**Who and why**
- Hobby pilots who fly freestyle by live analog video want a small quadcopter for parks and gardens.
- Most are sold through web shops that reopen prices every year and drop a craft that gets dearer.
- Volume is 10,000 a year. Aim for a works cost below €45, electronics included.

**Flight**
- 3-inch propellers, 3-cell battery, 11.1 V nominal, 270 W at full power.
- Payload: the owner's 450 mAh battery, 42 g.
- Total thrust at least five times flying weight. The structure carries 2.4 N at each propeller.
- Top speed at least 15 m/s.
- Control and video out to 250 m.

**Size and mass**
- Fits a 200 mm square with propellers on.
- At most 95 g without battery.

**Use**
- Flown outdoors in dry weather, over grass and dust, with frequent crashes.
- A hard landing that pushes any one motor up with 20 N leaves no lasting bend.
- The owner can replace a broken corner with hand tools and a soldering iron, and keep the rest of the frame.
- The camera can be set anywhere from level to 30 degrees up.
- Lights tell front from rear.

**Must fit**
- Camera: 14 mm nano case, 12 mm high, one M2 thread each side.
- Propellers: 1.5 mm shaft, two M2 screws 5 mm apart.
- Replacement motors: four M2 screws on a 9 mm circle.
- Battery: XT30 plug.
- Setup: micro-USB, reached without taking the craft apart.

**Our shop and suppliers**
- A general small-parts maker: moulding of plastics and rubber, presses, lathes, machining centres, sheet cutting, printing, finishing and heat treatment. Castings, extrusions, circuit boards and catalogue parts come from regular suppliers.

The designer's answer:

**What the weight asks of the thrust**

I budget 73 g without battery. The pieces as drawn add up to about 84 g, an estimate until one is weighed, so I calculate with 84 + 42 = 126 g, or 1.24 N. Hover takes 0.31 N a propeller. Five times the weight is 6.2 N, or 1.55 N each. The structure is sized for 2.4 N each, and for the 20 N landing push, which is much the harder case.

**How far apart the propellers stand**

I set the motors 143 mm apart on the diagonal, so 101 mm along each side. With 76 mm propellers the craft covers 177 mm square. The blade tips pass less than 2 mm from the tail deck, and a diagonal 5 mm shorter would leave no gap. The 200 mm limit would allow about 175 mm, but the arms would then be 16 mm longer and less than half as stiff.

Ducts round the propellers would also fit the square. Four rings of 80 mm bore, 15 mm high and 1 mm thick weigh about 17 g in plastic. That makes 101 g, over the limit, so the propellers stay open.

**Four loose arms instead of one cross**

A one-piece cross needs a 119 mm square of 3 mm sheet, about 14,200 mm². Four separate arms nest in about 3,900 mm², and a crash costs one arm instead of the frame. Price and repair both favour loose arms.

They are 6 mm wide and lie between a brace below and the bottom plate above, with one M2 screw each, 18.4 mm from the centre. Their mitred, waved roots key together, so no arm can swing about its screw.

A solid phenolic arm would see 20 N × 50.5 mm / 9 mm³ = 112 MPa in the landing, about where that laminate snaps. Carbon laminate would be strong enough and save a few grams, but its sheet costs several times as much as alloy and wears cutters. The price aim decides for 7075-T6.

Two pockets, 2.2 mm deep, take 4.6 g off the four arms. At the weakest section, 45 mm from the motor, 20 N gives 900 N mm × 1.88 mm / 7.2 mm⁴ = 235 MPa, against a yield of about 500. The end rate is 3 × 71,000 × 7.2 / 50³ = 12 N/mm.

**The camera sets the height between the plates**

The camera case turns about a point 4 mm from its back and 6 mm from its top, so its corner sweeps √(4² + 6²) = 7.2 mm. Posts 15 mm long give 7.5 mm each way. Notches in both plates' noses let the lens tilt to 35 degrees. Two cheeks hold the camera by friction. Their shoulders stand 0.08 mm taller than the posts, so the post screws clamp them.

The same 15 mm holds the flight board below and the video board under the top plate, with 7.3 mm between their faces. The plates and cheeks are 1.5 mm phenolic laminate. Alloy would double their mass, and the battery stresses the top plate to less than 10 MPa.

**A motor that turns the propeller directly**

I estimate 2.1 N for 12.5 mN m at 33,000 rpm, still to be measured. At 4300 rpm a volt the motor gives 60 / (2π × 4300) = 2.2 mN m an ampere, so 6 A gives 13 mN m. Five times the weight needs 1.55 / 2.1 × 12.5 = 9.2 mN m, so 13 mN m is enough without gears, but only in bursts: the steady rating is 9 mN m. Four motors draw 4 × 6 × 11.1 = 266 W.

The rotor is an outrunner bell, 14.2 mm across, over an 11 mm stator. The steel ring's wall of 0.7 mm carries half a pole's flux: 1.09 T × 2.3 × 5 mm² / 2 over 0.7 × 6 mm² is 1.5 T, short of saturation.

The propeller pulls the bell upward. That pull runs through the cap's press fit to the shaft, then through clip and washer to the lower bearing, which bears on a step in the base. I estimate the press fit at 100 N when loosest and hot, far above 2.4 N. The two bearings are shielded against dust, with their centres 5.4 mm apart.

Stators, magnets and bearings are bought. We turn the base, cap, ring and shaft, because a finished motor carries another maker's margin four times over.

**Blades thin enough to mould**

The pitch is 40.6 mm, so 550 turns a second gives 22 m/s, which leaves a third for slip above 15 m/s. The blades are PA6, 1.5 mm thick at the root and 0.7 mm at the tip. At full speed one blade pulls about 45 N on about 6 mm² at the hub, or 7.5 MPa.

**Current out, signals clear of the metal**

The motor wires have to run along the arms anyway. A narrow board on each arm carries the three phases as tracks and feeds its lamps from them, so the lights need no wires of their own. Sleeves shrunk over both ends hold board and wires.

The flight board sits on silicone grommets, with its USB socket facing down through the bottom plate. Its 24 A peak suits an XT30 plug, rated 15 A and 30 A peak. Both aerials leave at the tail, clear of battery and arms. A soft TPU holder grips the rear posts and carries receiver, capacitor and video antenna. The camera leads have slack for the tilt.

**Processes for 10,000 craft**

Plates, cheeks, brace and arms are drilled and routed from sheet. Blanking would be quicker for 40,000 arms, but it can't make the pockets. Posts and motor parts are turned. Propellers and tail holder are injection moulded, the holder with 1 degree of draft. The battery pad is moulded in rubber, since a die can't cut its blind dimples.

**Building it, and changing an arm**

Motors come first, then arms with their lamp boards. Arms, brace and bottom plate are screwed together. Flight board, posts, tail, camera and the finished top plate follow, and the propellers go on last.

To change an arm, the owner unsolders three wires, slackens the arm screws and takes out one. Each nut lies at the flight board's edge, under the wires, and has to be held. The front arms' wires end under the video board, so there the top plate comes off first. Motor screws must be 5 mm long: a 6 mm one runs 1 mm past the base and can reach the windings.

**Check against the brief**

- Size: met, 177 mm square against 200.
- Mass: about 84 g against 95 by estimate, to be weighed. It is over my own budget, which must be reset.
- Payload and thrust: 8.4 N is 6.8 times the flying weight, to be tested.
- Structure at 2.4 N a propeller: met in the arm, which sees 28 MPa and moves 0.2 mm. The cap's press fit is to be tested.
- Power: met, 266 W for the motors and 4 W for the electronics make 270 W.
- Speed, range and dust: to be tested.
- Landing at 20 N: the arm stays below yield on paper, at 235 MPa against about 500. The brace and the phenolic plate's edge aren't shown to hold: their stresses have to be worked out, and the plate's edge needs a drop test.
- Camera tilt: met, from level to 35 degrees against 30.
- Corner repair: met, since screws and three soldered wires are all that hold an arm.
- Lights: to be tested. Front and rear have boards of their own, for white lamps in front and red behind, lit only while the motors run.
- Camera, propeller, motor and battery fits: met, with 16 mm between the cheeks for the 14 mm case and its spacers, a 1.5 mm shaft, propeller screws 5 mm apart, a 9 mm motor circle and an XT30. USB is reached from below; the widest plug bodies are to be tried against the brace.
- Cost: not costed. All parts and work have to be priced against €45, and suppliers asked to hold prices through the shops' yearly round. Nested arms, alloy instead of carbon, and our own motors help to keep the cost down.

These weak spots stay open:
- In an upside-down crash the arm roots push on the phenolic plate, which is weaker than the brace. The load there must be calculated, and the plate thickened if it would crack.
- With about 9 g at its end an arm rings near 185 Hz, close to the 211 turns a second of hover, so rotors and propellers must be well balanced. How much imbalance the arm can bear is still to be worked out.
- The glass of a level lens stands 0.1 mm ahead of the cheeks, and the rim of a tilted one up to 0.8 mm. The cheeks' noses must reach further forward.
- There is no fuse or switch. Pulling the plug isolates the craft; the buyer has yet to be asked if that will do.

design.py (build123d, millimetres) builds the pieces and their assembly, and ends with product, the parts list, where each made piece names the folder of its shop programs. Its other words: bodies: what moves as one, the first standing still; joins: how the copies of a body hold; joints: a tree, each at 0 in the pose drawn; holds_by: the pair that keeps a setting, or hand, or load; flexible: thin and springy; stops: copies that meet at the end of a range; cables: drawn only; order: each copy with the way it comes from, and how far; show: about six seconds of the product at work; in_place: wound, tied or threaded where it sits; yearly: how many are made in a year; spec: the ratings, loads, sizes and flows of such a product; drives: what moves each axis; tools: tool points with their payload; balances: it walks, flies, swims or balances. Part 1 of 2:

FILE: design.py
"""Sizes are given in flying attitude: x aft, y to the right, z up from the underside of the arms."""
import math

from build123d import *


MOTOR_R = 143 / 2
ARM_ANGLES = {"front left": 225, "front right": 135, "rear right": 45, "rear left": 315}
PLATE_T, ARM_T, POST_L = 1.5, 3, 15
DECK_Z = ARM_T + PLATE_T  # top of the bottom plate
ROOF_Z = DECK_Z + POST_L  # underside of the top plate
TOP_Z = ROOF_Z + PLATE_T
M2, M2_PITCH, M2_CLEAR = 2, 0.4, 2.2
STACK_PITCH = 26  # flight board's square of screws; the arm screws make the same square, turned 45 degrees
SCREW_R = STACK_PITCH / math.sqrt(2)

ARM_W, ARM_PAD_W = 6, 10
ARM_FLARE, ARM_PAD_FROM, ARM_NOTCH, ARM_TIP = 63.5, 67.5, 74.2, 79.4
HORN_W = (3.1, 4.4)  # inner and outer corner of a horn's tip
ARM_RELIEF = 3.7
# Two pockets, under the bottom plate and under the LED board, take off most of the weight that the metal adds
ARM_POCKETS, POCKET_W, POCKET_DEPTH = [(4.5, 14.5), (24.5, 63)], 4, 2.2
ROOT_WAVE, ROOT_PLAY = 0.35, 0.05  # the mitres are waved, so that the four roots key into each other

BRACE_W, BRACE_WEB_R = 6.2, 12
BRACE_WINDOW = (3.6, 7.6)  # apex and base of the four triangles
PLATE_WINDOW = (15.3, 9.5)
WINDOW_R = 0.6
USB_X, USB_WINDOW, USB_WINDOW_X = 14.5, (7.4, 10.4), 12.3
SLOT_W, SLOT_Y = 2, 5
TAIL_SLOTS = [(20, 38.7, SLOT_Y), (24, 38.7, 0), (20, 38.7, -SLOT_Y)]
TOP_SLOTS = [(-20.5, 0, SLOT_Y), (-23, 3, 0), (-20.5, 0, -SLOT_Y), (17.7, 35.3, SLOT_Y), (22.6, 35.3, 0), (17.7, 35.3, -SLOT_Y)]
TOP_HOLES = [(-36.2, 2), (SCREW_R, 3)]  # x, diameter
TOP_WINDOW = [(-34.3, 0, 4), (-33.6, 3.4, 2), (-31, 5, 2), (-27.6, 5, 1.1)]
FRONT_POST, REAR_POST = (-25.4, 9.2), (41.7, 10)
POSTS = [(x, side * y) for x, y in (FRONT_POST, REAR_POST) for side in (-1, 1)]
POST_D, POST_CHAMFER, POST_THREAD = 3.5, 0.2, 5
# Half outlines: x, y and the corner's radius
NOSE = [(-37.6, 0, 10), (-42.3, 8, 1.2), (-42.3, 10.4, 1.2), (-21, 13.6, 3)]
BOTTOM_OUTLINE = [*NOSE, (-17.2, 11.8, 1.5), (-14.6, 16.3, 2.8), (-7.2, 15, 4), (0, 22.7, 3.4), (7.2, 15, 4), (14.6, 16.3, 2.8),
                  (17.2, 10.5, 1.5), (43.9, 12.3, 2.1), (43.9, 8.4, 1.5), (39.2, 0, 12)]
TOP_OUTLINE = [*NOSE, (-16.6, 13, 3), (-6, 8.2, 8), (-1.7, 7.8, 1.2), (-1.7, 12.5, 2.4), (3.3, 12.5, 2.4), (3.3, 7.7, 1.2), (16, 7.9, 30),
               (43.9, 12.5, 2.1), (43.9, 8, 1.5), (39.6, 6.6, 2), (36.8, 0, 9)]

CHEEK_Y, CHEEK_PLAY = 8, 0.05  # inner face; the slots are wider than the tabs by the play
CHEEK_PINCH = 0.08  # the shoulders are so much taller than the posts, so that the post screws clamp the cheeks between the plates
CHEEK_HORN, CHEEK_NOSE, CHEEK_HORN_L = -42.5, -45.9, 0.8
CHEEK_BACK, CHEEK_WAIST = -29.5, -30.9
TAB_X, TAB_L, TAB_RELIEF = -34.4, 6, 0.6
CHEEK_WINDOW_X, CHEEK_WINDOW_Z, CHEEK_WINDOW_D = -40.5, 3.7, 4.4
PIVOT_X, PIVOT_Z = -36, DECK_Z + POST_L / 2
PIVOT_STEP = 1.7  # a second seat for the screw, for a longer lens, runs into the first

PAD_T, PAD_SCREW_D = 1.6, 4  # the battery lies 0.3 above the screw heads
PAD_OUTLINE = [(-24.4, 0, 0), (-24.4, 5.6, 0.8), (-22.9, 7, 0.8), (-22.9, 13.2, 1), (-16.6, 12.8, 3), (-6, 8, 8), (-1.7, 7.4, 8), (16, 7.6, 30),
               (38.6, 11.3, 1), (38.6, 6.6, 1), (36.6, 0, 9)]
DIMPLE_D, DIMPLE_DEPTH, DIMPLE_PITCH, DIMPLE_EDGE = 1.1, 0.6, 2.2, 0.85
STRAP_X, STRAP_W, STRAP_T, STRAP_SPAN, STRAP_GAP = 9.4, 5, 0.7, 26, 3.4

SLEEVE_D, SLEEVE_TOP = 5.6, 14.5
GRIP = 0.2  # its bores are so much smaller than posts, capacitor and antenna
DRAFT = 1
LEAN = math.tan(math.radians(DRAFT))
SHELF_X, SHELF_Z, SHELF_T, SHELF_W, RAIL_W = 28.5, 11.5, 1.6, 20, 1.6
SHELF_TOP = SHELF_Z + SHELF_T
SHELF_WINDOW = (38, 5, 8)  # x, length, width
TIE_X, TIE_W, TIE_T, TIE_HEAD, TIE_SQUEEZE = 32, 2.5, 1, (4.7, 5, 3.6), 0.2  # a cable tie holds receiver and battery leads to the shelf
WALL_X, WALL_T = 43.5, 1.3
TAIL_OUTLINE = [(REAR_POST[0], 11, 0), (47.5, 11, 3), (52.8, 8.8, 1.5), (53.8, 5.7, 1), (62.2, 4.6, 4.8)]
WALL_FACE = [(WALL_X, SHELF_TOP), (WALL_X + LEAN * (ROOF_Z - SHELF_TOP), ROOF_Z)]
TAIL_SECTION = [*WALL_FACE, (62.2, ROOF_Z), (62.2, 18.3), (53, 16.4), (47, 16.4), (WALL_X + WALL_T, SLEEVE_TOP), (WALL_X + WALL_T, SHELF_TOP)]
LEAD_RAMP = (11, 1.7, 48.5)  # width, depth at the front, end
TIE_HOLE = (47.6, 7.8, 2.6)
CRADLE_END, CRADLE_W, CRADLE_Z, CRADLE_R = 52.3, 6.2, 7.2, 3
CAP_X, CAP_Z, CAP_D, CAP_L = 48, 11.3, 6.3, 8
COAX_Z, COAX_SLIT = 16, 1.3  # a slit through deck and socket takes the antenna's lead from above, so its plug passes no hole
ANTENNA_X, ANTENNA_RAKE = 56.4, 53
ANTENNA_BODY, ANTENNA_TIP, ANTENNA_SUNK = (3.6, 13), (2.2, 8), 0.7
SOCKET_D, SOCKET_L = 6.4, 3.6

# ---- Motor 1104, 4300 rpm a volt
MOTOR_AMPS = 6  # at full throttle
MOTOR_PCD = 9  # standard 4 x M2 mounting circle of 11xx motors
BASE_WEB_T, BASE_T, BASE_ARM_W, BASE_CORNER_R = 0.7, 2, 3.2, 1.1
TUBE_D, TUBE_TOP, TUBE_SHOULDER_D, TUBE_STEP_D = 5, 7.6, 5.4, 3.3
LEAD_IN = 0.15
BEARING_BORE, BEARING_D, BEARING_W, BEARING_INNER_D, BEARING_OUTER_BORE = 1.5, 4, 2, 2.2, 2.3  # 681X-ZZ
SEAT_D = BEARING_D - 0.01  # a light press, with retaining compound; a tighter one would pinch the balls
BALLS_D, BALLS_W = 3.3, 0.7
BEARING_ZS = (0.2, TUBE_TOP - BEARING_W)  # the lower one brings the clip's groove out under the base
STATOR_D, STATOR_H, STATOR_Z, TEETH = 11, 4, 3.2, 9
YOKE_D, TOOTH_W, TOOTH_TIP_T, TOOTH_GAP = 6.1, 1.1, 0.5, 0.8
COIL_INNER, COIL_OUTER = (3.15, 2.1, 5), (4.75, 3, 5.4)  # radius, width, height
BOND = 0.03  # play of a bonded seat
BELL_D, BELL_Z, RING_H, RING_BORE, RING_EDGE = 14.2, 2.5, 6, 12.8, 0.1  # the ring's wall carries the flux from magnet to magnet
CAP_H, CAP_ROOF, CAP_CHAMFER, SPIGOT_H, CAP_ROOM_D = 3, 2.8, 0.5, 0.8, 11.4
BELL_TOP = BELL_Z + RING_H + CAP_H
VENT_PCD, VENT_D = 9, 1.6
POLES, MAGNET_H, MAGNET_T, MAGNET_ARC = 12, 5, 0.7, 23
COMB_H, COMB_SLOT = 1.2, MAGNET_ARC + 0.6  # teeth on the cap's spigot space the magnets; a dab of compound balances the finished bell
SHAFT_FOOT, SHAFT_STUD = -1.1, 5
SHAFT_D = BEARING_BORE - 0.005  # slides through the inner rings
COLLAR_D = 2  # the cap sits on a collar, since the least reamer is 2 mm
COLLAR_PRESS = 0.02  # tight in the cap's H7 bore, also when hot: this grip holds the bell against the propeller's pull
FLANGE_D, FLANGE_T, FLANGE_TOP = 2.8, 0.8, BELL_TOP - CAP_ROOF  # the cap is pressed home against it
WASHER_D, WASHER_T = 2.2, 0.25
CLIP_D, CLIP_T, GROOVE_D, GROOVE_W = 3.2, 0.3, 1.2, 0.4  # DIN 6799 1.2; the groove has the narrowest blade's width
GROOVE_TOP = BEARING_ZS[0] - WASHER_T

# ---- Propeller 3 x 1.6, three blades, on the standard T-mount: 1.5 mm shaft, two M2 screws 5 mm apart.
PROP_PITCH, BLADES, STEEPEST = 40.6, 3, 0.62
HUB_D, HUB_H, PROP_SCREW_PITCH = 10, 5.5, 5
HUB_BORE = SHAFT_D - 0.015  # grips the shaft, which centres it
BLADE_Z, BLADE_CAMBER = 3, 0.04
# The aerofoil: radius, leading edge, trailing edge, greatest thickness
BLADE = [(3.8, 2.4, -2, 1.5), (7.5, 3.2, -3.1, 1.25), (11.3, 3.7, -4.3, 1.05), (15, 4, -4.9, 0.95), (18.8, 4, -4.6, 0.9), (22.5, 3.8, -4.1, 0.85),
         (26.3, 3.5, -3.5, 0.8), (30, 3.1, -3.1, 0.8), (33.5, 2.4, -2.9, 0.75), (36.3, 1.3, -2.7, 0.75), (37.9, -0.5, -2.4, 0.7)]
NOSE_SHARE, TRAILING_T = 0.8, 0.3  # the nose's thickness as a share of the greatest; the trailing edge's thickness
FOIL = [(0.3, 1), (0.6, 0.9), (0.8, 0.65)]  # along the chord: share of the thickness that is added to the trailing edge's
PROP_HANDS = {"front left": -1, "front right": 1, "rear right": -1, "rear left": 1}  # 1: anticlockwise from above
PROP_ANGLES = {"front left": 44, "front right": 74, "rear right": 107, "rear left": 10}

# ---- Boards
FLIGHT_Z, FLIGHT_T, FLIGHT_HOLE = 8, 1.2, 3
FLIGHT_HALF, FLIGHT_EAR = 16.5, 15.8
FLIGHT_SIDE = [(FLIGHT_HALF, -8.6, 0.8), (FLIGHT_HALF, 8.6, 0.8), (15.2, 9.8, 0.8), (FLIGHT_EAR, 10.8, 0.8), (FLIGHT_EAR, FLIGHT_EAR, 2.7),
               (10.8, FLIGHT_EAR, 0.8), (9.8, 15.2, 0.8)]
PHASE_R, PHASE_PITCH = 15.3, 2.9  # three wire pads face each arm
BATTERY_PADS = [(14.7, 7.6), (7.2, -14.7)]  # plus, minus
CAPACITOR_PADS = [(15.2, -6.6), (15.2, -8.2)]
SIGNAL_PITCH = 1.5
VIDEO_PADS = [(-10.7 - k * SIGNAL_PITCH, -7.9) for k in range(4)]  # 5 V, ground, video, control
CAMERA_PADS = [(-12.2 - k * SIGNAL_PITCH, 7.9) for k in range(3)]  # 5 V, ground, video
RADIO_PADS = [(7.9, 10.7 + k * SIGNAL_PITCH) for k in range(4)]  # 4.5 V, ground, serial pair
GROMMET_D, GROMMET_LIP = 4.2, 1
USB_SIZE, USB_WALL, USB_BEVEL = (2.5, 7.5, 4.9), 0.28, 0.9  # USB micro-B receptacle, upright

VTX_X, VTX_PITCH, VTX_T, VTX_GAP, VTX_HOLE, SPACER_D = -9.2, 20, 1, 2, 2.2, 4
VTX_SIDE = [(11.5, -5.8, 1.5), (11.5, 5.8, 1.5), (13, 7.6, 1.5), (13, 13, 2.9), (7.6, 13, 1.5)]
VTX_Z = ROOF_Z - VTX_GAP  # its back; the parts hang down
VTX_SCREWS = [(VTX_X + a * VTX_PITCH / 2, b * VTX_PITCH / 2) for a in (-1, 1) for b in (-1, 1)]
VTX_PADS = [(5 - k * SIGNAL_PITCH, -10) for k in range(4)]  # at the far edge, so that the leads let the top plate be laid beside the craft
VTX_COAX = (4.4, 6.8)

LED_FROM, LED_TO, LED_W, LED_T = 23.5, 55, 5.4, 0.8
LED_RS, LED_PAD_RS, LED_PAD_PITCH = (41.3, 45.4), (25.4, 53.1), 1.55
SHRINK_T = 0.25
# Inside of the shrink sleeves: radius on the arm, width, height, radius of the upper corners
LED_TOP = ARM_T + LED_T
INNER_SLEEVE = [(21.7, ARM_W, 7.2, 1), (24.5, ARM_W, 5.7, 1), (26.7, ARM_W, 5, 0.8), (27.7, ARM_W, LED_TOP, 0.3), (28.5, ARM_W, LED_TOP, 0.3)]
OUTER_SLEEVE = [(48.7, ARM_W, LED_TOP, 0.3), (50.2, ARM_W, LED_TOP, 0.3), (52, ARM_W, 4.9, 0.8), (56, ARM_W, 4.9, 1), (ARM_FLARE - 0.7, ARM_W, 4.7, 1.2),
                (64.3, 7, 4.7, 1.3), (65.6, 8.3, 4.6, 1.5)]

# ---- Bought units
CAMERA_CASE, CAMERA_BACK, CAMERA_THREAD = (7, 14, 12), 4, 3  # 14 mm nano case, one M2 a side
CAMERA_SIDE = CAMERA_CASE[1] / 2
LENS_STEPS = [(8.2, 1), (9.2, 1.3), (7.8, 2.1), (9.6, 2.3)]  # diameter and length: holder, lock ring, neck, head
LENS_GLASS_D, LENS_RIBS = 7.6, 24
CAMERA_TILT, CAMERA_STOP = 20, 35.5
RECEIVER, RECEIVER_X = (16, 11, 3.2), 30.5
PLUG, PLUG_GRIP, PLUG_PIN_PITCH, PLUG_PIN_D = (10.2, 5.2, 10), 3, 5, 2  # XT30U, male
PLUG_CUP, PLUG_SLEEVE = (2.4, 2.5), (2.9, 6.5)
PLUG_AT, PLUG_WAY, PLUG_ACROSS = (59.5, -11, 9), (0.33, -0.4, -0.85), (0.93, 0, 0.37)
HEAD_D, HEAD_H = 3.5, 1.3  # JIS B 1111 pan head
NUT_AF, NUT_H, NUT_COLLAR = 4, 1.6, (3.8, 3.2, 0.6)
LEAD_D, PHASE_D, MOTOR_LEAD_D, SIGNAL_D, COAX_D = 1.9, 1.1, 0.9, 0.8, 1.1
AERIAL_D, AERIAL_SLEEVE_D = 0.9, 1.4

ANTENNA_L = ANTENNA_BODY[1] + ANTENNA_TIP[1]
FLOOR_Z = ROOF_Z + ANTENNA_L * math.sin(math.radians(ANTENNA_RAKE)) + ANTENNA_TIP[0] / 2 * math.cos(math.radians(ANTENNA_RAKE))
ON_BACK = Pos(0, 0, FLOOR_Z) * Rot(180, 0, 0)
UP = (Align.CENTER, Align.CENTER, Align.MIN)
DOWN = (Align.CENTER, Align.CENTER, Align.MAX)


def outline(corners):
    """A polygon of (x, y, radius) with each corner rounded."""
    with BuildSketch(mode=Mode.PRIVATE) as shape:
        Polygon(*[(x, y) for x, y, _ in corners], align=None)
        for x, y, radius in corners:
            if radius:
                fillet(shape.vertices().sort_by_distance((x, y, 0))[0], radius)
    face = shape.sketch.face()
    return face if face.normal_at().Z > 0 else -face


def both_sides(half):
    return half + [(x, -y, r) for x, y, r in reversed(half) if y]


def four_sides(side):
    return [(*[(x, y), (-y, x), (-x, -y), (y, -x)][k], r) for k in range(4) for x, y, r in side]


def triangle(apex, base):
    half = abs(base - apex)
    return outline([(apex, 0, WINDOW_R), (base, half, WINDOW_R), (base, -half, WINDOW_R)])


def slots(rows):
    with BuildSketch(mode=Mode.PRIVATE) as shape:
        for start, end, y in rows:
            with Locations(((start + end) / 2, y)):
                SlotOverall(end - start, SLOT_W)
    return shape.sketch


def tab_slots():
    """A tab's four corners touch the round ends."""
    width = PLATE_T + CHEEK_PLAY
    with BuildSketch(mode=Mode.PRIVATE) as shape:
        with Locations((TAB_X, CHEEK_Y + PLATE_T / 2), (TAB_X, -CHEEK_Y - PLATE_T / 2)):
            SlotCenterToCenter(TAB_L - math.sqrt(width ** 2 - PLATE_T ** 2), width)
    return shape.sketch


def turned(profile):
    """A body of revolution about z, from (radius, z) points."""
    with BuildPart(mode=Mode.PRIVATE) as body:
        with BuildSketch(Plane.XZ):
            Polygon(*profile, align=None)
        revolve(axis=Axis.Z)
    return body.part


# ---------------------------------------------------------------- frame

def make_arm():
    half, pad = ARM_W / 2, ARM_PAD_W / 2
    side = [(ARM_FLARE, half, 4), (ARM_PAD_FROM, pad, 2), (ARM_TIP - 2, pad, 3), (ARM_TIP, HORN_W[1], 0.7), (ARM_TIP, HORN_W[0], 0.7), (ARM_NOTCH, 0, 1.1)]
    with BuildPart() as arm:
        with BuildSketch():
            add(outline(both_sides([(half + ROOT_PLAY, half, 0), *side])))
            with BuildLine():
                for way in (1, -1):
                    tip, middle, heel = [(ROOT_PLAY + half * k / 2, way * half * k / 2) for k in range(3)]
                    SagittaArc(tip, middle, ROOT_WAVE)
                    SagittaArc(middle, heel, -ROOT_WAVE)
                Line((half + ROOT_PLAY, half), (half + ROOT_PLAY, -half))
            make_face()
        extrude(amount=ARM_T)
        with BuildSketch(Plane.XY.offset(ARM_T)):
            for start, end in ARM_POCKETS:
                with Locations(((start + end) / 2, 0)):
                    SlotOverall(end - start, POCKET_W)
        extrude(amount=-POCKET_DEPTH, mode=Mode.SUBTRACT)
        with Locations((SCREW_R, 0)):
            Hole(M2_CLEAR / 2)
        with Locations((MOTOR_R, 0)):
            Hole(ARM_RELIEF / 2)
            with PolarLocations(MOTOR_PCD / 2, 4, 45):
                Hole(M2_CLEAR / 2)
    return arm.part


def make_brace():
    half, end = BRACE_W / 2, SCREW_R + BRACE_W / 2
    with BuildPart() as brace:
        with BuildSketch():
            add(outline(four_sides([(end, -half, half - 0.1), (end, half, half - 0.1), (half, half, BRACE_WEB_R)])), rotation=45)
            with PolarLocations(0, 4):
                add(triangle(*BRACE_WINDOW), mode=Mode.SUBTRACT)
        extrude(amount=PLATE_T)
        with PolarLocations(SCREW_R, 4, 45):
            Hole(M2_CLEAR / 2)
    return brace.part


def make_bottom_plate():
    with BuildPart() as plate:
        with BuildSketch():
            add(outline(both_sides(BOTTOM_OUTLINE)))
            with PolarLocations(0, 3, 90, 270):
                add(triangle(*PLATE_WINDOW), mode=Mode.SUBTRACT)
            with Locations((USB_WINDOW_X, 0)):
                RectangleRounded(*USB_WINDOW, 1.1, mode=Mode.SUBTRACT)
            add(slots(TAIL_SLOTS), mode=Mode.SUBTRACT)
            add(tab_slots(), mode=Mode.SUBTRACT)
        extrude(amount=PLATE_T)
        with PolarLocations(SCREW_R, 8):  # stack screws and arm screws in turn
            Hole(M2_CLEAR / 2)
        with Locations(*POSTS):
            Hole(M2_CLEAR / 2)
    return plate.part


def make_top_plate():
    with BuildPart() as plate:
        with BuildSketch():
            add(outline(both_sides(TOP_OUTLINE)))
            add(outline(both_sides(TOP_WINDOW)), mode=Mode.SUBTRACT)
            add(slots(TOP_SLOTS), mode=Mode.SUBTRACT)
            add(tab_slots(), mode=Mode.SUBTRACT)
        extrude(amount=PLATE_T)
        with Locations(*POSTS, *VTX_SCREWS):
            Hole(M2_CLEAR / 2)
        for x, diameter in TOP_HOLES:
            with Locations((x, 0)):
                Hole(diameter / 2)
    return plate.part


def make_cheek():
    """Drawn flat: x as in the craft, y from the camera's pivot."""
    inner, outer = (POST_L + CHEEK_PINCH) / 2, POST_L / 2 + PLATE_T
    tab_front, tab_back, horn = TAB_X - TAB_L / 2, TAB_X + TAB_L / 2, CHEEK_HORN - CHEEK_HORN_L
    edge = [(horn, outer), (CHEEK_HORN, outer), (CHEEK_HORN, inner), (tab_front, inner), (tab_front, outer), (tab_back, outer), (tab_back, inner), (CHEEK_BACK, inner)]
    with BuildPart() as cheek:
        with BuildSketch():
            with BuildLine():
                Polyline(*edge)
                Polyline(*[(x, -y) for x, y in edge])
                ThreePointArc((horn, outer), (CHEEK_NOSE, 0), (horn, -outer))
                ThreePointArc((CHEEK_BACK, inner), (CHEEK_WAIST, 0), (CHEEK_BACK, -inner))
            make_face()
            # Reliefs let the plates seat in the inside corners
            with Locations(*[(x, y) for x in (CHEEK_HORN + TAB_RELIEF, tab_front - TAB_RELIEF, tab_back + TAB_RELIEF) for y in (inner, -inner)]):
                Circle(TAB_RELIEF, mode=Mode.SUBTRACT)
            with Locations((PIVOT_X, 0), (PIVOT_X + PIVOT_STEP, 0)):
                Circle(M2_CLEAR / 2, mode=Mode.SUBTRACT)
        extrude(amount=PLATE_T)
        with Locations((CHEEK_WINDOW_X, CHEEK_WINDOW_Z), (CHEEK_WINDOW_X, -CHEEK_WINDOW_Z)):
            Hole(CHEEK_WINDOW_D / 2)
    return cheek.part


def make_post():
    with BuildPart() as post:
        Cylinder(POST_D / 2, POST_L, align=UP)
        chamfer(post.edges().filter_by(GeomType.CIRCLE), POST_CHAMFER)
        Hole((M2 - M2_PITCH) / 2)
        with Locations((0, 0, 0), (0, 0, POST_L - POST_THREAD)):
            Cylinder(M2 / 2, POST_THREAD, align=UP, mode=Mode.SUBTRACT)
    return post.part


def pad_plan():
    with BuildSketch(mode=Mode.PRIVATE) as plan:
        add(outline(both_sides(PAD_OUTLINE)[1:]))
        add(slots(TOP_SLOTS), mode=Mode.SUBTRACT)
        with Locations(*VTX_SCREWS[:2]):
            Circle(PAD_SCREW_D / 2, mode=Mode.SUBTRACT)
        with Locations((TOP_HOLES[1][0], 0)):
            Circle(TOP_HOLES[1][1] / 2, mode=Mode.SUBTRACT)
    return plan.sketch.face()


def make_battery_pad():
    plan = pad_plan()
    box, step = plan.bounding_box(), DIMPLE_PITCH / 2
    grid = [Vector(i * step, j * step) for i in range(int(box.min.X / step), int(box.max.X / step) + 1)
            for j in range(int(box.min.Y / step), int(box.max.Y / step) + 1) if (i + j) % 2]
    rim = [tuple(edge @ (k / count)) for edge in plan.edges() for count in [math.ceil(4 * edge.length)] for k in range(count + 1)]
    dimples = [(p.X, p.Y, PAD_T) for p in grid for spot in [tuple(p)] if min(math.dist(spot, q) for q in rim) > DIMPLE_EDGE and plan.is_inside(p)]
    with BuildPart() as pad:
        extrude(plan, amount=PAD_T)
        with Locations(*dimples):  # the grip pattern
            Cone(DIMPLE_D / 2 - DIMPLE_DEPTH / 4, DIMPLE_D / 2, DIMPLE_DEPTH, align=DOWN, mode=Mode.SUBTRACT)
    return pad.part


def make_strap():
    with BuildPart() as strap:
        with BuildSketch(Plane.YZ):
            with Locations((0, STRAP_GAP / 2)):
                SlotOverall(STRAP_SPAN, STRAP_GAP + 2 * STRAP_T)
                SlotOverall(STRAP_SPAN - 2 * STRAP_T, STRAP_GAP, mode=Mode.SUBTRACT)
        extrude(amount=STRAP_W / 2, both=True)
    return strap.part


ANTENNA = Pos(ANTENNA_X, 0, ROOF_Z) * Rot(0, 90 - ANTENNA_RAKE, 0)


def drafted(plan, z, height):
    """A plan at height z, drawn up or down with the mould's draft."""
    return Solid.extrude_taper(Pos(0, 0, z) * plan, (0, 0, height), DRAFT)


def oblong(x0, x1, width):
    return outline(both_sides([(x0, width / 2, 0), (x1, width / 2, 0)]))


def coax_slit():
    """Runs from the front of the deck to just behind the antenna's axis."""
    foot, top, half = COAX_Z - COAX_D / 2, ROOF_Z + 2 * SOCKET_L, COAX_SLIT / 2
    flare = half + LEAN * (top - foot)
    with BuildPart(mode=Mode.PRIVATE) as slit:
        with BuildSketch(Plane.YZ.offset(REAR_POST[0])):
            Polygon((-half, foot), (half, foot), (flare, top), (-flare, top), align=None)
        extrude(amount=ANTENNA_L)
        split(bisect_by=Plane(ANTENNA * Pos(half, 0, 0) * Rot(0, 90, 0)), keep=Keep.BOTTOM)
    return slit.part


def deck_openings():
    """The ramp for the battery leads, the two tie holes and the slit."""
    width, depth, end = LEAD_RAMP
    with BuildPart(mode=Mode.PRIVATE) as openings:
        with BuildSketch(Plane.XZ):
            Polygon((WALL_X, ROOF_Z - depth), (end, ROOF_Z), (WALL_X, ROOF_Z), align=None)
        extrude(amount=width / 2, both=True)
        with Locations((TIE_HOLE[0], TIE_HOLE[1], ROOF_Z), (TIE_HOLE[0], -TIE_HOLE[1], ROOF_Z)):
            Cylinder(TIE_HOLE[2] / 2, ROOF_Z - SLEEVE_TOP, align=DOWN)
        add(coax_slit())
    return openings.part


def make_tail_holder():
    """Grips the rear posts; carries the receiver, the capacitor and both aerials."""
    x, y = REAR_POST
    with BuildPart(mode=Mode.PRIVATE) as cradle:
        with BuildSketch(Plane.XZ):
            add(outline([(WALL_X, CRADLE_Z, CRADLE_R), (CRADLE_END - LEAN * (ROOF_Z - 2 - CRADLE_Z), CRADLE_Z, CRADLE_R), (CRADLE_END, ROOF_Z - 2, 0),
                         (WALL_X + WALL_T, ROOF_Z - 2, 0), (WALL_X, SHELF_Z, 0)]))
        extrude(amount=CRADLE_W, both=True)
        add(drafted(oblong(x, ANTENNA_X, CRADLE_W), ROOF_Z, DECK_Z - ROOF_Z), mode=Mode.INTERSECT)
    with BuildPart(mode=Mode.PRIVATE) as socket:
        with Locations(ANTENNA * Pos(0, 0, SOCKET_L)):
            Cone(SOCKET_D / 2, SOCKET_D / 2 - 0.3, 2 * SOCKET_L, align=DOWN)
        split(bisect_by=Plane.XY.offset(ROOF_Z))
    with BuildPart() as holder:
        # Tail deck, thinning toward its tip, on its back wall
        add(drafted(outline(both_sides(TAIL_OUTLINE)), ROOF_Z, SHELF_TOP - ROOF_Z))
        with BuildSketch(Plane.XZ):
            Polygon(*TAIL_SECTION, align=None)
        extrude(amount=2 * y, both=True, mode=Mode.INTERSECT)
        add([cradle.part, socket.part])
        # Post sleeves
        with Locations((x, y, SHELF_TOP), (x, -y, SHELF_TOP)):
            Cone(SLEEVE_D / 2 - LEAN * (SHELF_TOP - DECK_Z), SLEEVE_D / 2, SHELF_TOP - DECK_Z, align=DOWN)
            Cylinder(SLEEVE_D / 2, SLEEVE_TOP - SHELF_TOP, align=UP)
        # Receiver shelf with its rails
        with BuildSketch(Plane.XY.offset(SHELF_Z)):
            add(oblong(SHELF_X, WALL_X + WALL_T, SHELF_W))
            with Locations((SHELF_WINDOW[0], 0)):
                Rectangle(*SHELF_WINDOW[1:], mode=Mode.SUBTRACT)
            with Locations((TIE_X, 0)):
                with GridLocations(0, RECEIVER[1] + TIE_T, 1, 2):
                    Rectangle(TIE_W + 1, TIE_T + 1, mode=Mode.SUBTRACT)
        extrude(amount=SHELF_T)
        with Locations(((SHELF_X + x) / 2, 0, SHELF_Z)):
            with GridLocations(0, SHELF_W, 1, 2):
                Box(x - SHELF_X, RAIL_W, SLEEVE_TOP - SHELF_Z, align=UP)
        # Bores and cable ways
        with Locations((x, y, DECK_Z), (x, -y, DECK_Z)):
            Cylinder((POST_D - GRIP) / 2, POST_L, align=UP, mode=Mode.SUBTRACT)
        with Locations((CAP_X, 0, CAP_Z)):
            Cylinder((CAP_D - GRIP) / 2, CRADLE_W, rotation=(90, 0, 0), mode=Mode.SUBTRACT)
        with Locations(ANTENNA * Pos(0, 0, -ANTENNA_SUNK)):
            Cylinder((ANTENNA_BODY[0] - GRIP) / 2, ANTENNA_L, align=UP, mode=Mode.SUBTRACT)
        add(deck_openings(), mode=Mode.SUBTRACT)
    return holder.part


# ---------------------------------------------------------------- motor

def base_cross():
    half, end = BASE_ARM_W / 2, (MOTOR_PCD + BASE_ARM_W) / 2
    with BuildSketch(mode=Mode.PRIVATE) as cross:
        for angle in (45, 135):
            SlotOverall(2 * end, 2 * half, rotation=angle)
        fillet(cross.vertices().sort_by_distance((0, 0, 0))[:4], BASE_CORNER_R)
    return cross.sketch.face()


def base_web():
    side = MOTOR_PCD / math.sqrt(2) + BASE_ARM_W
    with BuildSketch(mode=Mode.PRIVATE) as web:
        RectangleRounded(side, side, BASE_ARM_W / 2)
    return web.sketch.face()


def make_motor_base():
    seat, step, tube = SEAT_D / 2, TUBE_STEP_D / 2, TUBE_D / 2
    lower, upper = BEARING_ZS[0] + BEARING_W, BEARING_ZS[1]
    with BuildPart() as base:
        extrude(base_web(), amount=BASE_WEB_T)
        extrude(base_cross(), amount=BASE_T)
        add(turned([(0, BASE_T), (TUBE_SHOULDER_D / 2, BASE_T), (TUBE_SHOULDER_D / 2, STATOR_Z), (tube, STATOR_Z),
                    (tube, TUBE_TOP - LEAD_IN), (tube - LEAD_IN, TUBE_TOP), (0, TUBE_TOP)]))
        add(turned([(0, 0), (seat + LEAD_IN, 0), (seat, LEAD_IN), (seat, lower), (step, lower), (step, upper), (seat, upper),
                    (seat, TUBE_TOP - LEAD_IN), (seat + LEAD_IN, TUBE_TOP), (0, TUBE_TOP)]), mode=Mode.SUBTRACT)
        with PolarLocations(MOTOR_PCD / 2, 4, 45):
            Hole(M2 / 2)
    return base.part


def make_stator_core():
    with BuildPart() as core:
        with BuildSketch():
            Circle(STATOR_D / 2)
            Circle(STATOR_D / 2 - TOOTH_TIP_T, mode=Mode.SUBTRACT)
            with PolarLocations(STATOR_D / 2, TEETH):
                Rectangle(3 * TOOTH_TIP_T, TOOTH_GAP, mode=Mode.SUBTRACT)
            Circle(YOKE_D / 2)
            with PolarLocations(0, TEETH, 180):
                Rectangle(STATOR_D / 2 - TOOTH_TIP_T / 2, TOOTH_W, align=(Align.MIN, Align.CENTER))
            Circle((TUBE_D + BOND) / 2, mode=Mode.SUBTRACT)
        extrude(amount=STATOR_H)
    return core.part


def make_stator_winding():
    with BuildPart() as coil:
        for radius, width, height in (COIL_INNER, COIL_OUTER):
            with BuildSketch(Plane.YZ.offset(radius)):
                RectangleRounded(width, height, width / 3)
        loft()
        Box(STATOR_D, TOOTH_W, STATOR_H, mode=Mode.SUBTRACT)
    with BuildPart() as winding:
        with Locations((0, 0, STATOR_H / 2)):
            with PolarLocations(0, TEETH, 180):
                add(coil.part)
        with BuildSketch(Plane.XY.offset(STATOR_H + 0.1)):  # the links from coil to coil
            Circle(COIL_INNER[0] + 0.3)
            Circle(YOKE_D / 2 - 0.2, mode=Mode.SUBTRACT)
        extrude(amount=0.3)
    return winding.part


def ring(outside, bore, height, edge=0):
    with BuildPart() as part:
        Cylinder(outside / 2, height, align=UP)
        if edge:
            chamfer(part.edges().filter_by(GeomType.CIRCLE), edge)
        Hole(bore / 2)
    return part.part


def make_bearing_outer():
    with BuildPart() as outer:
        add(ring(BEARING_D, BEARING_OUTER_BORE, BEARING_W, 0.1))
        with Locations((0, 0, BEARING_W / 2)):
            Cylinder((BALLS_D + 0.06) / 2, BALLS_W + 0.06, mode=Mode.SUBTRACT)
    return outer.part


def make_bearing_inner():
    with BuildPart() as inner:
        Cylinder(BEARING_INNER_D / 2, BEARING_W, align=UP)
        with Locations((0, 0, BEARING_W / 2)):
            Cylinder(BALLS_D / 2, BALLS_W)
        Hole(BEARING_BORE / 2)
    return inner.part


def make_shaft_washer():
    return ring(WASHER_D, BEARING_BORE + 0.05, WASHER_T)


def make_flux_ring():
    return ring(BELL_D, RING_BORE, RING_H, RING_EDGE)


def make_shaft_clip():
    with BuildPart() as clip:
        with BuildSketch():
            Circle(CLIP_D / 2)
            Circle(GROOVE_D / 2, mode=Mode.SUBTRACT)
            Polygon((0, 0.45), (CLIP_D, 0.9), (CLIP_D, -0.9), (0, -0.45), align=None, mode=Mode.SUBTRACT)
        extrude(amount=CLIP_T)
    return clip.part


def make_bell_cap():
    """z = 0 is the face that the flux ring meets."""
    rim, spigot, room = BELL_D / 2, (RING_BORE - BOND) / 2, CAP_ROOM_D / 2
    bore, roof, foot = COLLAR_D / 2, CAP_H - CAP_ROOF, -SPIGOT_H - COMB_H
    with BuildPart() as cap:
        add(turned([(bore, CAP_H), (rim - CAP_CHAMFER, CAP_H), (rim, CAP_H - CAP_CHAMFER), (rim, RING_EDGE), (rim - RING_EDGE, 0), (spigot, 0),
                    (spigot, foot + LEAD_IN), (spigot - LEAD_IN, foot), (room, foot), (room, roof), (bore + LEAD_IN, roof), (bore, roof + LEAD_IN)]))
        with BuildSketch(Plane.XY.offset(foot)):  # a slot for each magnet
            half = rim * math.tan(math.radians(COMB_SLOT / 2))
            with PolarLocations(0, POLES):
                Polygon((bore, -half * bore / rim), (rim, -half), (rim, half), (bore, half * bore / rim), align=None)
        extrude(amount=COMB_H, mode=Mode.SUBTRACT)
        with PolarLocations(VENT_PCD / 2, 4, 45):
            Hole(VENT_D / 2)
        with PolarLocations(PROP_SCREW_PITCH / 2, 2):  # M2 for the propeller
            Hole(M2 / 2)
    return cap.part


def make_magnet():
    outside = (RING_BORE - BOND) / 2
    with BuildPart() as magnet:
        with BuildSketch(Plane.XZ):
            with Locations((outside - MAGNET_T / 2, MAGNET_H / 2)):
                Rectangle(MAGNET_T, MAGNET_H)
        revolve(axis=Axis.Z, revolution_arc=MAGNET_ARC)
    return magnet.part


def shaft_profile():
    """From the clip's end: groove, journal, the step that bears on the upper inner ring, flange, collar and stud."""
    r, collar, groove, top = SHAFT_D / 2, (COLLAR_D + COLLAR_PRESS) / 2, GROOVE_D / 2, BELL_TOP + SHAFT_STUD
    step, flange, under = BEARING_INNER_D / 2, FLANGE_D / 2, FLANGE_TOP - FLANGE_T
    return [(0, SHAFT_FOOT), (r - LEAD_IN, SHAFT_FOOT), (r, SHAFT_FOOT + LEAD_IN), (r, GROOVE_TOP - GROOVE_W), (groove, GROOVE_TOP - GROOVE_W),
            (groove, GROOVE_TOP), (r, GROOVE_TOP), (r, TUBE_TOP), (step, TUBE_TOP), (step, under), (flange, under), (flange, FLANGE_TOP), (collar, FLANGE_TOP),
            (collar, BELL_TOP - 0.3), (r, BELL_TOP), (r, top - LEAD_IN), (r - LEAD_IN, top), (0, top)]


def make_motor_shaft():
    with BuildPart() as shaft:
        add(turned(shaft_profile()))
    return shaft.part


def edge_radii(row):
    """Of a section's nose and tail."""
    return NOSE_SHARE * row[3] / 2, TRAILING_T / 2


def camber_line(row, hand):
    """The middle line of a blade's section, from the centre of its nose to that of its tail."""
    (radius, lead, trail, _), (nose, tail) = row, edge_radii(row)
    lead, trail = lead - nose, trail + tail
    slope, rise = min(PROP_PITCH / (2 * math.pi * radius), STEEPEST), BLADE_CAMBER * (lead - trail)
    return Edge.make_three_point_arc(*[(radius, hand * y, BLADE_Z + slope * y + z) for y, z in ((lead, 0), ((lead + trail) / 2, rise), (trail, 0))])


def blade_section(row, hand):
    """A cambered aerofoil: round in front, thickest at three tenths of the chord, and running out to a thin edge."""
    line, (nose, tail) = camber_line(row, hand), edge_radii(row)
    halves = [(0, nose), *[(u, tail + share * (row[3] / 2 - tail)) for u, share in FOIL], (1, tail)]
    upper, lower = [[line @ u + (line % u).cross(Vector(side * hand * half, 0, 0)) for u, half in halves] for side in (1, -1)]
    stations = [u for u, _ in halves]
    return Face(Wire([Edge.make_spline(upper, parameters=stations), Edge.make_three_point_arc(upper[-1], line @ 1 + (line % 1) * tail, lower[-1]),
                      Edge.make_spline(lower, parameters=stations), Edge.make_three_point_arc(lower[0], line @ 0 - (line % 0) * nose, upper[0])]))


def propeller(hand):
    with BuildPart() as blade:
        loft([blade_section(row, hand) for row in BLADE])
    with BuildPart() as prop:
        Cylinder(HUB_D / 2, HUB_H, align=UP)
        with PolarLocations(0, BLADES):
            add(blade.part)
        Hole(HUB_BORE / 2)
        Cone(HUB_BORE / 2 + 0.3, HUB_BORE / 2, 0.3, align=UP, mode=Mode.SUBTRACT)
        with PolarLocations(PROP_SCREW_PITCH / 2, 2):
            Hole(M2_CLEAR / 2)
    return prop.part


def make_propeller_ccw():
    return propeller(1)


def make_propeller_cw():
    return propeller(-1)


# ---------------------------------------------------------------- boards and electrics

def make_flight_board():
    with BuildPart() as board:
        extrude(outline(four_sides(FLIGHT_SIDE)), amount=FLIGHT_T)
        with GridLocations(STACK_PITCH, STACK_PITCH, 2, 2):
            Hole(FLIGHT_HOLE / 2)
    return board.part


def make_video_board():
    with BuildPart() as board:
        extrude(outline(four_sides(VTX_SIDE)), amount=VTX_T)
        with GridLocations(VTX_PITCH, VTX_PITCH, 2, 2):
            Hole(VTX_HOLE / 2)
    return board.part


def make_led_board():
    """x is the radius on the arm."""
    with BuildPart() as board:
        with BuildSketch():
            with Locations(((LED_FROM + LED_TO) / 2, 0)):
                RectangleRounded(LED_TO - LED_FROM, LED_W, 0.5)
        extrude(amount=LED_T)
    return board.part


def shrunk(rows):
    """A sleeve as it lies shrunk round the arm, its board and the wires."""
    with BuildPart() as sleeve:
        for wall, mode in ((SHRINK_T, Mode.ADD), (0, Mode.SUBTRACT)):
            sections = []
            for radius, width, height, corner in rows:
                half, foot = width / 2 + wall, 0.02 + wall
                plan = outline([(-half, -wall, foot), (half, -wall, foot), (half, height + wall, corner + wall), (-half, height + wall, corner + wall)])
                sections.append(Plane.YZ.offset(radius) * plan)
            loft(sections, ruled=True, mode=mode)
    return sleeve.part


def make_inner_sleeve():
    return shrunk(INNER_SLEEVE)


def make_outer_sleeve():
    return shrunk(OUTER_SLEEVE)


def make_grommet():
    low, neck = FLIGHT_Z - DECK_Z - NUT_H, FLIGHT_T
    with BuildPart() as grommet:
        add(turned([(M2 / 2, 0), (GROMMET_D / 2, 0), (GROMMET_D / 2, low), (FLIGHT_HOLE / 2, low), (FLIGHT_HOLE / 2, low + neck), (GROMMET_D / 2, low + neck),
                    (GROMMET_D / 2, low + neck + GROMMET_LIP - 0.3), (GROMMET_D / 2 - 0.3, low + neck + GROMMET_LIP), (M2 / 2, low + neck + GROMMET_LIP)]))
    return grommet.part


def make_video_spacer():
    return ring(SPACER_D, VTX_HOLE, VTX_GAP)


def make_camera_spacer():
    """Fills the gap between the camera and a cheek."""
    return ring(SPACER_D, M2_CLEAR, CHEEK_Y - CAMERA_SIDE)


def make_cable_tie():
    """Drawn tight round the shelf, the receiver and the leads; z = 0 is the shelf's underside."""
    high = SHELF_T + RECEIVER[2] + LEAD_D - TIE_SQUEEZE
    with BuildPart() as tie:
        with BuildSketch(Plane.YZ):
            with Locations((0, high / 2)):
                RectangleRounded(RECEIVER[1] + 2 * TIE_T, high + 2 * TIE_T, 0.5 + TIE_T)
                RectangleRounded(RECEIVER[1], high, 0.5, mode=Mode.SUBTRACT)
        extrude(amount=TIE_W / 2, both=True)
        Box(*TIE_HEAD, align=DOWN)
    return tie.part


def make_usb_socket():
    """Hangs from z = 0, its mouth down."""
    deep, wide, high = USB_SIZE
    with BuildPart() as socket:
        for wall, start, mode in ((0, 0, Mode.ADD), (USB_WALL, 1.2, Mode.SUBTRACT)):
            x, y = deep / 2 - wall, wide / 2 - wall
            with BuildSketch(Plane.XY.offset(-start)):
                add(outline(both_sides([(x, y, 0.2), (USB_BEVEL - x, y, 0.2), (-x, y - USB_BEVEL, 0.2)])))
            extrude(amount=start - high, mode=mode)
        with Locations((0.35, 0, -1)):
            Box(0.6, 5, high - 1.8, align=DOWN)  # the tongue with the five contacts
    return socket.part


def make_camera():
    """Looks along -x; the origin is on the pivot."""
    deep, wide, high = CAMERA_CASE
    with BuildPart() as camera:
        with Locations((CAMERA_BACK - deep / 2, 0, 0)):
            Box(deep, wide, high)
        fillet(camera.edges().filter_by(Axis.X), 1.5)
        chamfer(camera.faces().sort_by(Axis.X)[0].edges(), 0.8)
        with Locations((CAMERA_BACK, 0, 2)):
            Box(3, 6, 3)  # three-pin socket
        reach = deep - CAMERA_BACK
        for k, (diameter, length) in enumerate(LENS_STEPS):
            with BuildSketch(Plane.YZ.offset(-reach)):
                Circle(diameter / 2)
                if k == 1:
                    with PolarLocations(diameter / 2, LENS_RIBS):
                        Circle(0.3, mode=Mode.SUBTRACT)
            extrude(amount=-length)
            reach += length
        chamfer(camera.faces().sort_by(Axis.X)[0].edges(), 0.3)
        with Locations((-reach, 0, 0)):
            Cylinder(LENS_GLASS_D / 2, 2, rotation=(0, 90, 0), mode=Mode.SUBTRACT)
        with Locations((0, CAMERA_SIDE, 0), (0, -CAMERA_SIDE, 0)):
            Cylinder(M2 / 2, 2 * CAMERA_THREAD, rotation=(90, 0, 0), mode=Mode.SUBTRACT)
    return camera.part


LENS_FRONT = CAMERA_CASE[0] - CAMERA_BACK + sum(length for _, length in LENS_STEPS)


def make_camera_glass():
    with BuildPart() as glass:
        with BuildSketch():
            with BuildLine():
                Polyline((0.6 - LENS_FRONT, LENS_GLASS_D / 2), (1 - LENS_FRONT, LENS_GLASS_D / 2), (1 - LENS_FRONT, 0), (-0.3 - LENS_FRONT, 0))
                TangentArc((-0.3 - LENS_FRONT, 0), (0.6 - LENS_FRONT, LENS_GLASS_D / 2), tangent=(0, 1))
            make_face()
        revolve(axis=Axis.X)
    return glass.part


def make_receiver():
    with BuildPart() as receiver:
        Box(*RECEIVER, align=UP)
        fillet(receiver.edges().filter_by(Axis.X), 0.8)
    return receiver.part


def make_capacitor():
    with BuildPart() as can:
        Cylinder(CAP_D / 2, CAP_L)
        fillet(can.edges().filter_by(GeomType.CIRCLE), 0.5)
        with Locations((0, 0, CAP_L / 2)):
            Cylinder(CAP_D / 2 - 1, 0.3, mode=Mode.SUBTRACT)
    return can.part


def make_video_antenna():
    (body, length), (tip, _) = ANTENNA_BODY, ANTENNA_TIP
    with BuildPart() as antenna:
        add(turned([(0, -ANTENNA_SUNK), (body / 2, -ANTENNA_SUNK), (body / 2, length), (tip / 2, length + 1.5), (tip / 2, ANTENNA_L), (0, ANTENNA_L)]))
    return antenna.part

def make_battery_plug():
    """Its mouth looks along +z; the minus side has the two bevels."""
    wide, thick, long = PLUG
    with BuildPart() as plug:
        for wall, start, mode in ((0, 0, Mode.ADD), (0.6, PLUG_GRIP + 1, Mode.SUBTRACT)):
            x, y = wide / 2 - wall, thick / 2 - wall
            with BuildSketch(Plane.XY.offset(start)):
                add(outline(both_sides([(x, y, 0.4), (1.2 - x, y, 0.4), (-x, y - 1.2, 0.4)])))
            extrude(amount=long - start, mode=mode)
        with Locations((0, thick / 2, PLUG_GRIP / 2 + 0.4), (0, -thick / 2, PLUG_GRIP / 2 + 0.4)):
            Box(wide, 0.5, PLUG_GRIP - 1, mode=Mode.SUBTRACT)  # finger grips
        with GridLocations(PLUG_PIN_PITCH, 0, 2, 1):
            Hole(PLUG_PIN_D / 2)
    return plug.part


def make_plug_pin():
    cup, deep = PLUG_CUP
    with BuildPart() as pin:
        add(turned([(0, -0.5), (LEAD_D / 2, -0.5), (LEAD_D / 2, -deep), (cup / 2, -deep), (cup / 2, 0), (PLUG_PIN_D / 2, 0), (PLUG_PIN_D / 2, PLUG[2] - 1.5),
                    (PLUG_PIN_D / 2 - 0.4, PLUG[2] - 1), (0, PLUG[2] - 1)]))
    return pin.part


def make_plug_sleeve():
    (cup, deep), (outside, long) = PLUG_CUP, PLUG_SLEEVE
    neck = LEAD_D / 2 + 0.05
    with BuildPart() as sleeve:
        add(turned([(cup / 2, 0), (outside / 2, 0), (outside / 2, -deep), (neck + SHRINK_T, -deep - 1.5), (neck + SHRINK_T, -long), (neck, -long),
                    (neck, -deep - 1.5), (cup / 2, -deep)]))
    return sleeve.part


# ---------------------------------------------------------------- fasteners

def screw(length, head=HEAD_D, washer=0):
    """M2, cross recess; the head stands on z = 0."""
    with BuildPart() as part:
        Cylinder(head / 2, HEAD_H, align=UP)
        fillet(part.edges().group_by(Axis.Z)[-1], 0.7)
        if washer:
            Cylinder(washer / 2, 0.35, align=UP)
        Cylinder(M2 / 2, length, align=DOWN)
        chamfer(part.edges().group_by(Axis.Z)[0], 0.2)
        for plane in (Plane.XZ, Plane.YZ):
            with BuildSketch(plane):
                Polygon((-1, HEAD_H), (1, HEAD_H), (0.3, 0.3), (-0.3, 0.3), align=None)
            extrude(amount=0.22, both=True, mode=Mode.SUBTRACT)
    return part.part


def make_nut():
    with BuildPart() as nut:
        with BuildSketch():
            RegularPolygon(NUT_AF / 2, 6, major_radius=False)
        extrude(amount=NUT_H)
        add(turned([(M2 / 2, 0), (NUT_AF / 2, 0), (NUT_AF / 2 + 0.5, 0.3), (NUT_AF / 2 + 0.5, NUT_H - 0.3), (NUT_AF / 2, NUT_H), (M2 / 2, NUT_H)]), mode=Mode.INTERSECT)
    return nut.part


def make_lock_nut():
    foot, top, high = NUT_COLLAR
    with BuildPart() as nut:
        add(make_nut())
        add(turned([(M2 / 2, NUT_H), (foot / 2, NUT_H), (top / 2, NUT_H + high), (M2 / 2, NUT_H + high)]))  # holds the nylon ring
    return nut.part


SCREW_LENGTHS = {"Camera screw": 5, "Post screw": 5, "Motor screw": 5, "Video screw": 7, "Arm screw": 8, "Propeller screw": 8, "Stack screw": 10}

# ---------------------------------------------------------------- places

OVER = Rot(180, 0, 0)
ARMS = [ON_BACK * Rot(0, 0, angle) for angle in ARM_ANGLES.values()]
MOTORS = [arm * Pos(MOTOR_R, 0, ARM_T) for arm in ARMS]
ROTORS = [motor * Rot(0, 0, PROP_ANGLES[name] - angle) for motor, (name, angle) in zip(MOTORS, ARM_ANGLES.items())]
STACK = [ON_BACK * Rot(0, 0, 90 * k) * Pos(SCREW_R, 0, 0) for k in range(4)]
FLIGHT = ON_BACK * Pos(0, 0, FLIGHT_Z) * Rot(0, 0, 45)
VIDEO = ON_BACK * Pos(VTX_X, 0, VTX_Z) * OVER
CAMERA = ON_BACK * Pos(PIVOT_X, 0, PIVOT_Z) * Rot(0, CAMERA_TILT, 0)
CAPACITOR = ON_BACK * Pos(CAP_X, 0, CAP_Z) * Rot(90, 0, 0)
PLUG_Z = Vector(PLUG_WAY).normalized()
BATTERY_PLUG = ON_BACK * Plane(PLUG_AT, x_dir=Vector(PLUG_ACROSS) - PLUG_Z * PLUG_Z.dot(Vector(PLUG_ACROSS)), z_dir=PLUG_Z).location
PLUG_PINS = [BATTERY_PLUG * Pos(side * PLUG_PIN_PITCH / 2, 0, 0) for side in (1, -1)]

if __name__ == "__main__":
    arm, cheek, post, nut, grommet, spacer = make_arm(), make_cheek(), make_post(), make_nut(), make_grommet(), make_video_spacer()
    base, core, winding, outer, inner = make_motor_base(), make_stator_core(), make_stator_winding(), make_bearing_outer(), make_bearing_inner()
    cap, flux_ring, magnet, shaft, washer, clip = make_bell_cap(), make_flux_ring(), make_magnet(), make_motor_shaft(), make_shaft_washer(), make_shaft_clip()
    lock_nut, camera_spacer = make_lock_nut(), make_camera_spacer()
    clockwise, anticlockwise, led_board = make_propeller_cw(), make_propeller_ccw(), make_led_board()
    inner_sleeve, outer_sleeve, plug_pin, plug_sleeve = make_inner_sleeve(), make_outer_sleeve(), make_plug_pin(), make_plug_sleeve()
    screws = {name: screw(length) for name, length in SCREW_LENGTHS.items()} | {"Motor screw": screw(SCREW_LENGTHS["Motor screw"], 2.7, 3.6)}
    assembly = Compound(children=[
        ON_BACK * Pos(0, 0, ARM_T) * make_bottom_plate(),  # Bottom plate-1
        ON_BACK * Pos(0, 0, -PLATE_T) * make_brace(),  # Brace-1
        *[at * arm for at in ARMS],  # Arm
        *[at * Pos(SCREW_R, 0, -PLATE_T) * OVER * screws["Arm screw"] for at in ARMS],  # Arm screw
        *[at * Pos(SCREW_R, 0, DECK_Z) * Rot(0, 0, 30) * nut for at in ARMS],  # Arm nut
        *[ON_BACK * Pos(x, y, DECK_Z) * post for x, y in POSTS],  # Post
        *[ON_BACK * Pos(x, y, z) * turn * screws["Post screw"] for z, turn in ((ARM_T, OVER), (TOP_Z, Rot())) for x, y in POSTS],  # Post screw
        *[ON_BACK * Pos(0, y, PIVOT_Z) * Rot(90, 0, 0) * cheek for y in (-CHEEK_Y, CHEEK_Y + PLATE_T)],  # Cheek
        ON_BACK * Pos(0, 0, ROOF_Z) * make_top_plate(),  # Top plate-1
        ON_BACK * Pos(0, 0, TOP_Z) * make_battery_pad(),  # Battery pad-1
        ON_BACK * Pos(STRAP_X, 0, ROOF_Z) * make_strap(),  # Battery strap-1
        ON_BACK * make_tail_holder(),  # Tail holder-1
        FLIGHT * make_flight_board(),  # Flight board-1
        ON_BACK * Pos(USB_X, 0, FLIGHT_Z) * make_usb_socket(),  # USB socket-1
        *[at * Pos(0, 0, DECK_Z) * Rot(0, 0, 30) * nut for at in STACK],  # Stack base nut
        *[at * Pos(0, 0, DECK_Z + NUT_H) * grommet for at in STACK],  # Grommet
        *[at * Pos(0, 0, ARM_T) * OVER * screws["Stack screw"] for at in STACK],  # Stack screw
        *[at * Pos(0, 0, FLIGHT_Z + FLIGHT_T + GROMMET_LIP) * Rot(0, 0, 30) * lock_nut for at in STACK],  # Stack nut
        VIDEO * make_video_board(),  # Video board-1
        *[ON_BACK * Pos(x, y, VTX_Z) * spacer for x, y in VTX_SCREWS],  # Video spacer
        *[ON_BACK * Pos(x, y, TOP_Z) * screws["Video screw"] for x, y in VTX_SCREWS],  # Video screw
        *[ON_BACK * Pos(x, y, VTX_Z - VTX_T) * OVER * lock_nut for x, y in VTX_SCREWS],  # Video nut
        ON_BACK * ANTENNA * make_video_antenna(),  # Video antenna-1
        ON_BACK * Pos(RECEIVER_X, 0, SHELF_TOP) * make_receiver(),  # Receiver-1
        ON_BACK * Pos(TIE_X, 0, SHELF_Z) * make_cable_tie(),  # Cable tie-1
        CAPACITOR * make_capacitor(),  # Capacitor-1
        BATTERY_PLUG * make_battery_plug(),  # Battery plug-1
        *[at * plug_pin for at in PLUG_PINS],  # Plug pin
        *[at * plug_sleeve for at in PLUG_PINS],  # Plug sleeve
        CAMERA * make_camera(),  # Camera-1
        CAMERA * make_camera_glass(),  # Camera glass-1
        *[CAMERA * Rot(side * 90, 0, 0) * Pos(0, 0, CAMERA_SIDE) * camera_spacer for side in (1, -1)],  # Camera spacer
        *[CAMERA * Rot(side * 90, 0, 0) * Pos(0, 0, CHEEK_Y + PLATE_T) * screws["Camera screw"] for side in (1, -1)],  # Camera screw
        *[at * Pos(0, 0, ARM_T) * led_board for at in ARMS[:2]],  # Front LED board
        *[at * Pos(0, 0, ARM_T) * led_board for at in ARMS[2:]],  # Rear LED board
        *[at * inner_sleeve for at in ARMS],  # Inner sleeve
        *[at * outer_sleeve for at in ARMS],  # Outer sleeve
        *[at * Rot(0, 0, 45 + 90 * k) * Pos(MOTOR_PCD / 2, 0, -ARM_T) * OVER * screws["Motor screw"] for at in MOTORS for k in range(4)],  # Motor screw
        *[at * base for at in MOTORS],  # Motor base
        *[at * Pos(0, 0, STATOR_Z) * core for at in MOTORS],  # Stator core
        *[at * Pos(0, 0, STATOR_Z) * winding for at in MOTORS],  # Stator winding
        *[at * Pos(0, 0, z) * outer for at in MOTORS for z in BEARING_ZS],  # Bearing outer ring
        *[at * Pos(0, 0, z) * inner for at in ROTORS for z in BEARING_ZS],  # Bearing inner ring
        *[at * shaft for at in ROTORS],  # Motor shaft
        *[at * Pos(0, 0, GROOVE_TOP) * washer for at in ROTORS],  # Shaft washer
        *[at * Pos(0, 0, GROOVE_TOP - GROOVE_W) * clip for at in ROTORS],  # Shaft clip
        *[at * Pos(0, 0, BELL_Z + RING_H) * cap for at in ROTORS],  # Bell cap
        *[at * Pos(0, 0, BELL_Z) * flux_ring for at in ROTORS],  # Flux ring
        *[at * Pos(0, 0, BELL_Z + RING_H - SPIGOT_H - MAGNET_H) * Rot(0, 0, 360 / POLES * k - MAGNET_ARC / 2) * magnet for at in ROTORS for k in range(POLES)],  # Magnet
        *[at * Pos(0, 0, BELL_TOP) * clockwise for at in ROTORS[0::2]],  # Propeller CW
        *[at * Pos(0, 0, BELL_TOP) * anticlockwise for at in ROTORS[1::2]],  # Propeller CCW
        *[at * Pos(side * PROP_SCREW_PITCH / 2, 0, BELL_TOP + HUB_H) * screws["Propeller screw"] for at in ROTORS for side in (1, -1)],  # Propeller screw
    ])

# ---------------------------------------------------------------- product

def at(place, x=0, y=0, z=0):
    """A point of a placed piece, in the product."""
    return [round(v, 3) for v in (place * Pos(x, y, z)).position]


def along(place, x=0, y=0, z=0):
    """A direction of a placed piece, in the product."""
    return [round(v, 4) for v in ((place * Pos(x, y, z)).position - place.position).normalized()]


def copies(name, count, first=1):
    return [f"{name}-{k}" for k in range(first, first + count)]


def share(name, motor, count=1):
    """The copies of a piece that belong to motor 0 to 3."""
    return copies(name, count, motor * count + 1)


def thread(male, start, end):
    return {"male": male, "d": M2, "pitch": M2_PITCH, "from": start, "to": end}


def bought_screw(name, kind="JIS B1111 pan head screw"):
    """Those that don't end in a lock nut are locked by a patch on the thread."""
    length, lock = SCREW_LENGTHS[name], "" if name in ("Stack screw", "Video screw") else ", with nylon thread lock patch"
    return {"bought": f"{kind} M2x{length}, cross recess{lock}", "material": "steel", "finish": "blackened steel", "threads": [thread(True, [0, 0, 0], [0, 0, -length])]}


def laminate(folder):
    return {"folder": folder, "material": "phenolic laminate", "finish": "#33363a plastic"}


def alloy(folder):
    return {"folder": folder, "material": "aluminium 7075-T6", "finish": "#33363a anodised"}


def lead(d, finish, *points):
    """A cable through (place, point, direction) stations; the camera's stations move with it."""
    return {"d": d, "finish": finish, "through": [["camera" if place is CAMERA else "frame", at(place, *point), along(place, *way)] for place, point, way in points]}


ROTOR_NAMES = [f"{name} rotor" for name in ARM_ANGLES]
PROPELLERS = ["Propeller CW-1", "Propeller CCW-1", "Propeller CW-2", "Propeller CCW-2"]
LED_BOARDS = ["Front LED board-1", "Front LED board-2", "Rear LED board-1", "Rear LED board-2"]
STATOR = f"wound stator 1104 for a frameless brushless outrunner motor, 9 teeth, 4300 KV, 11.1 V {MOTOR_AMPS} A"
BEARING = "ball bearing 681X-ZZ, 1.5 x 4 x 2"
NANO_CAMERA = "FPV nano camera 1200 TVL, 14 mm, brass M2 inserts, 5 V 0.5 W"
XT30 = "XT30U male battery plug, 15 A, 30 A peak"
SHRINK = {"material": "polyolefin rubber", "finish": "#2a2c2f rubber", "flexible": True}
LOCK_NUT = {"bought": "ISO10511 M2", "finish": "blackened steel"}
BLACK, RED, YELLOW, WHITE, GREY = "black rubber", "#d8281e rubber", "#e2c61c rubber", "white rubber", "#c9cdcb plastic"
TOP, BOTTOM = along(ON_BACK, z=1), along(ON_BACK, z=-1)  # the craft's own


def put(names, way, travel=30):
    return {"put": names, "from": way, "travel": travel}


def arm_steps(k):
    """A motor is built, then an arm with its LED board, sleeves and motor."""
    one = lambda name: share(name, k)
    outer, inner = share("Bearing outer ring", k, 2), share("Bearing inner ring", k, 2)
    return [
        {"group": f"bell {k + 1}", "steps": [
            {"put": one("Bell cap")}, put(one("Motor shaft"), BOTTOM), put(one("Flux ring"), BOTTOM), put(share("Magnet", k, POLES), BOTTOM)]},
        {"group": f"motor {k + 1}", "steps": [
            {"put": one("Motor base")}, put([outer[0], inner[0]], BOTTOM), put([outer[1], inner[1]], TOP), put(one("Stator core") + one("Stator winding"), TOP),
            put([f"@bell {k + 1}"], TOP), put(one("Shaft washer"), BOTTOM), put(one("Shaft clip"), along(ROTORS[k], x=-1), 10)]},
        {"group": f"arm {k + 1}", "steps": [
            {"put": one("Arm")}, put([LED_BOARDS[k]], TOP),
            *[{"put": one(name), "in_place": "threaded"} for name in ("Outer sleeve", "Inner sleeve")],  # slid on loose, shrunk after soldering
            put([f"@motor {k + 1}"], TOP), put(share("Motor screw", k, 4), BOTTOM)]}]
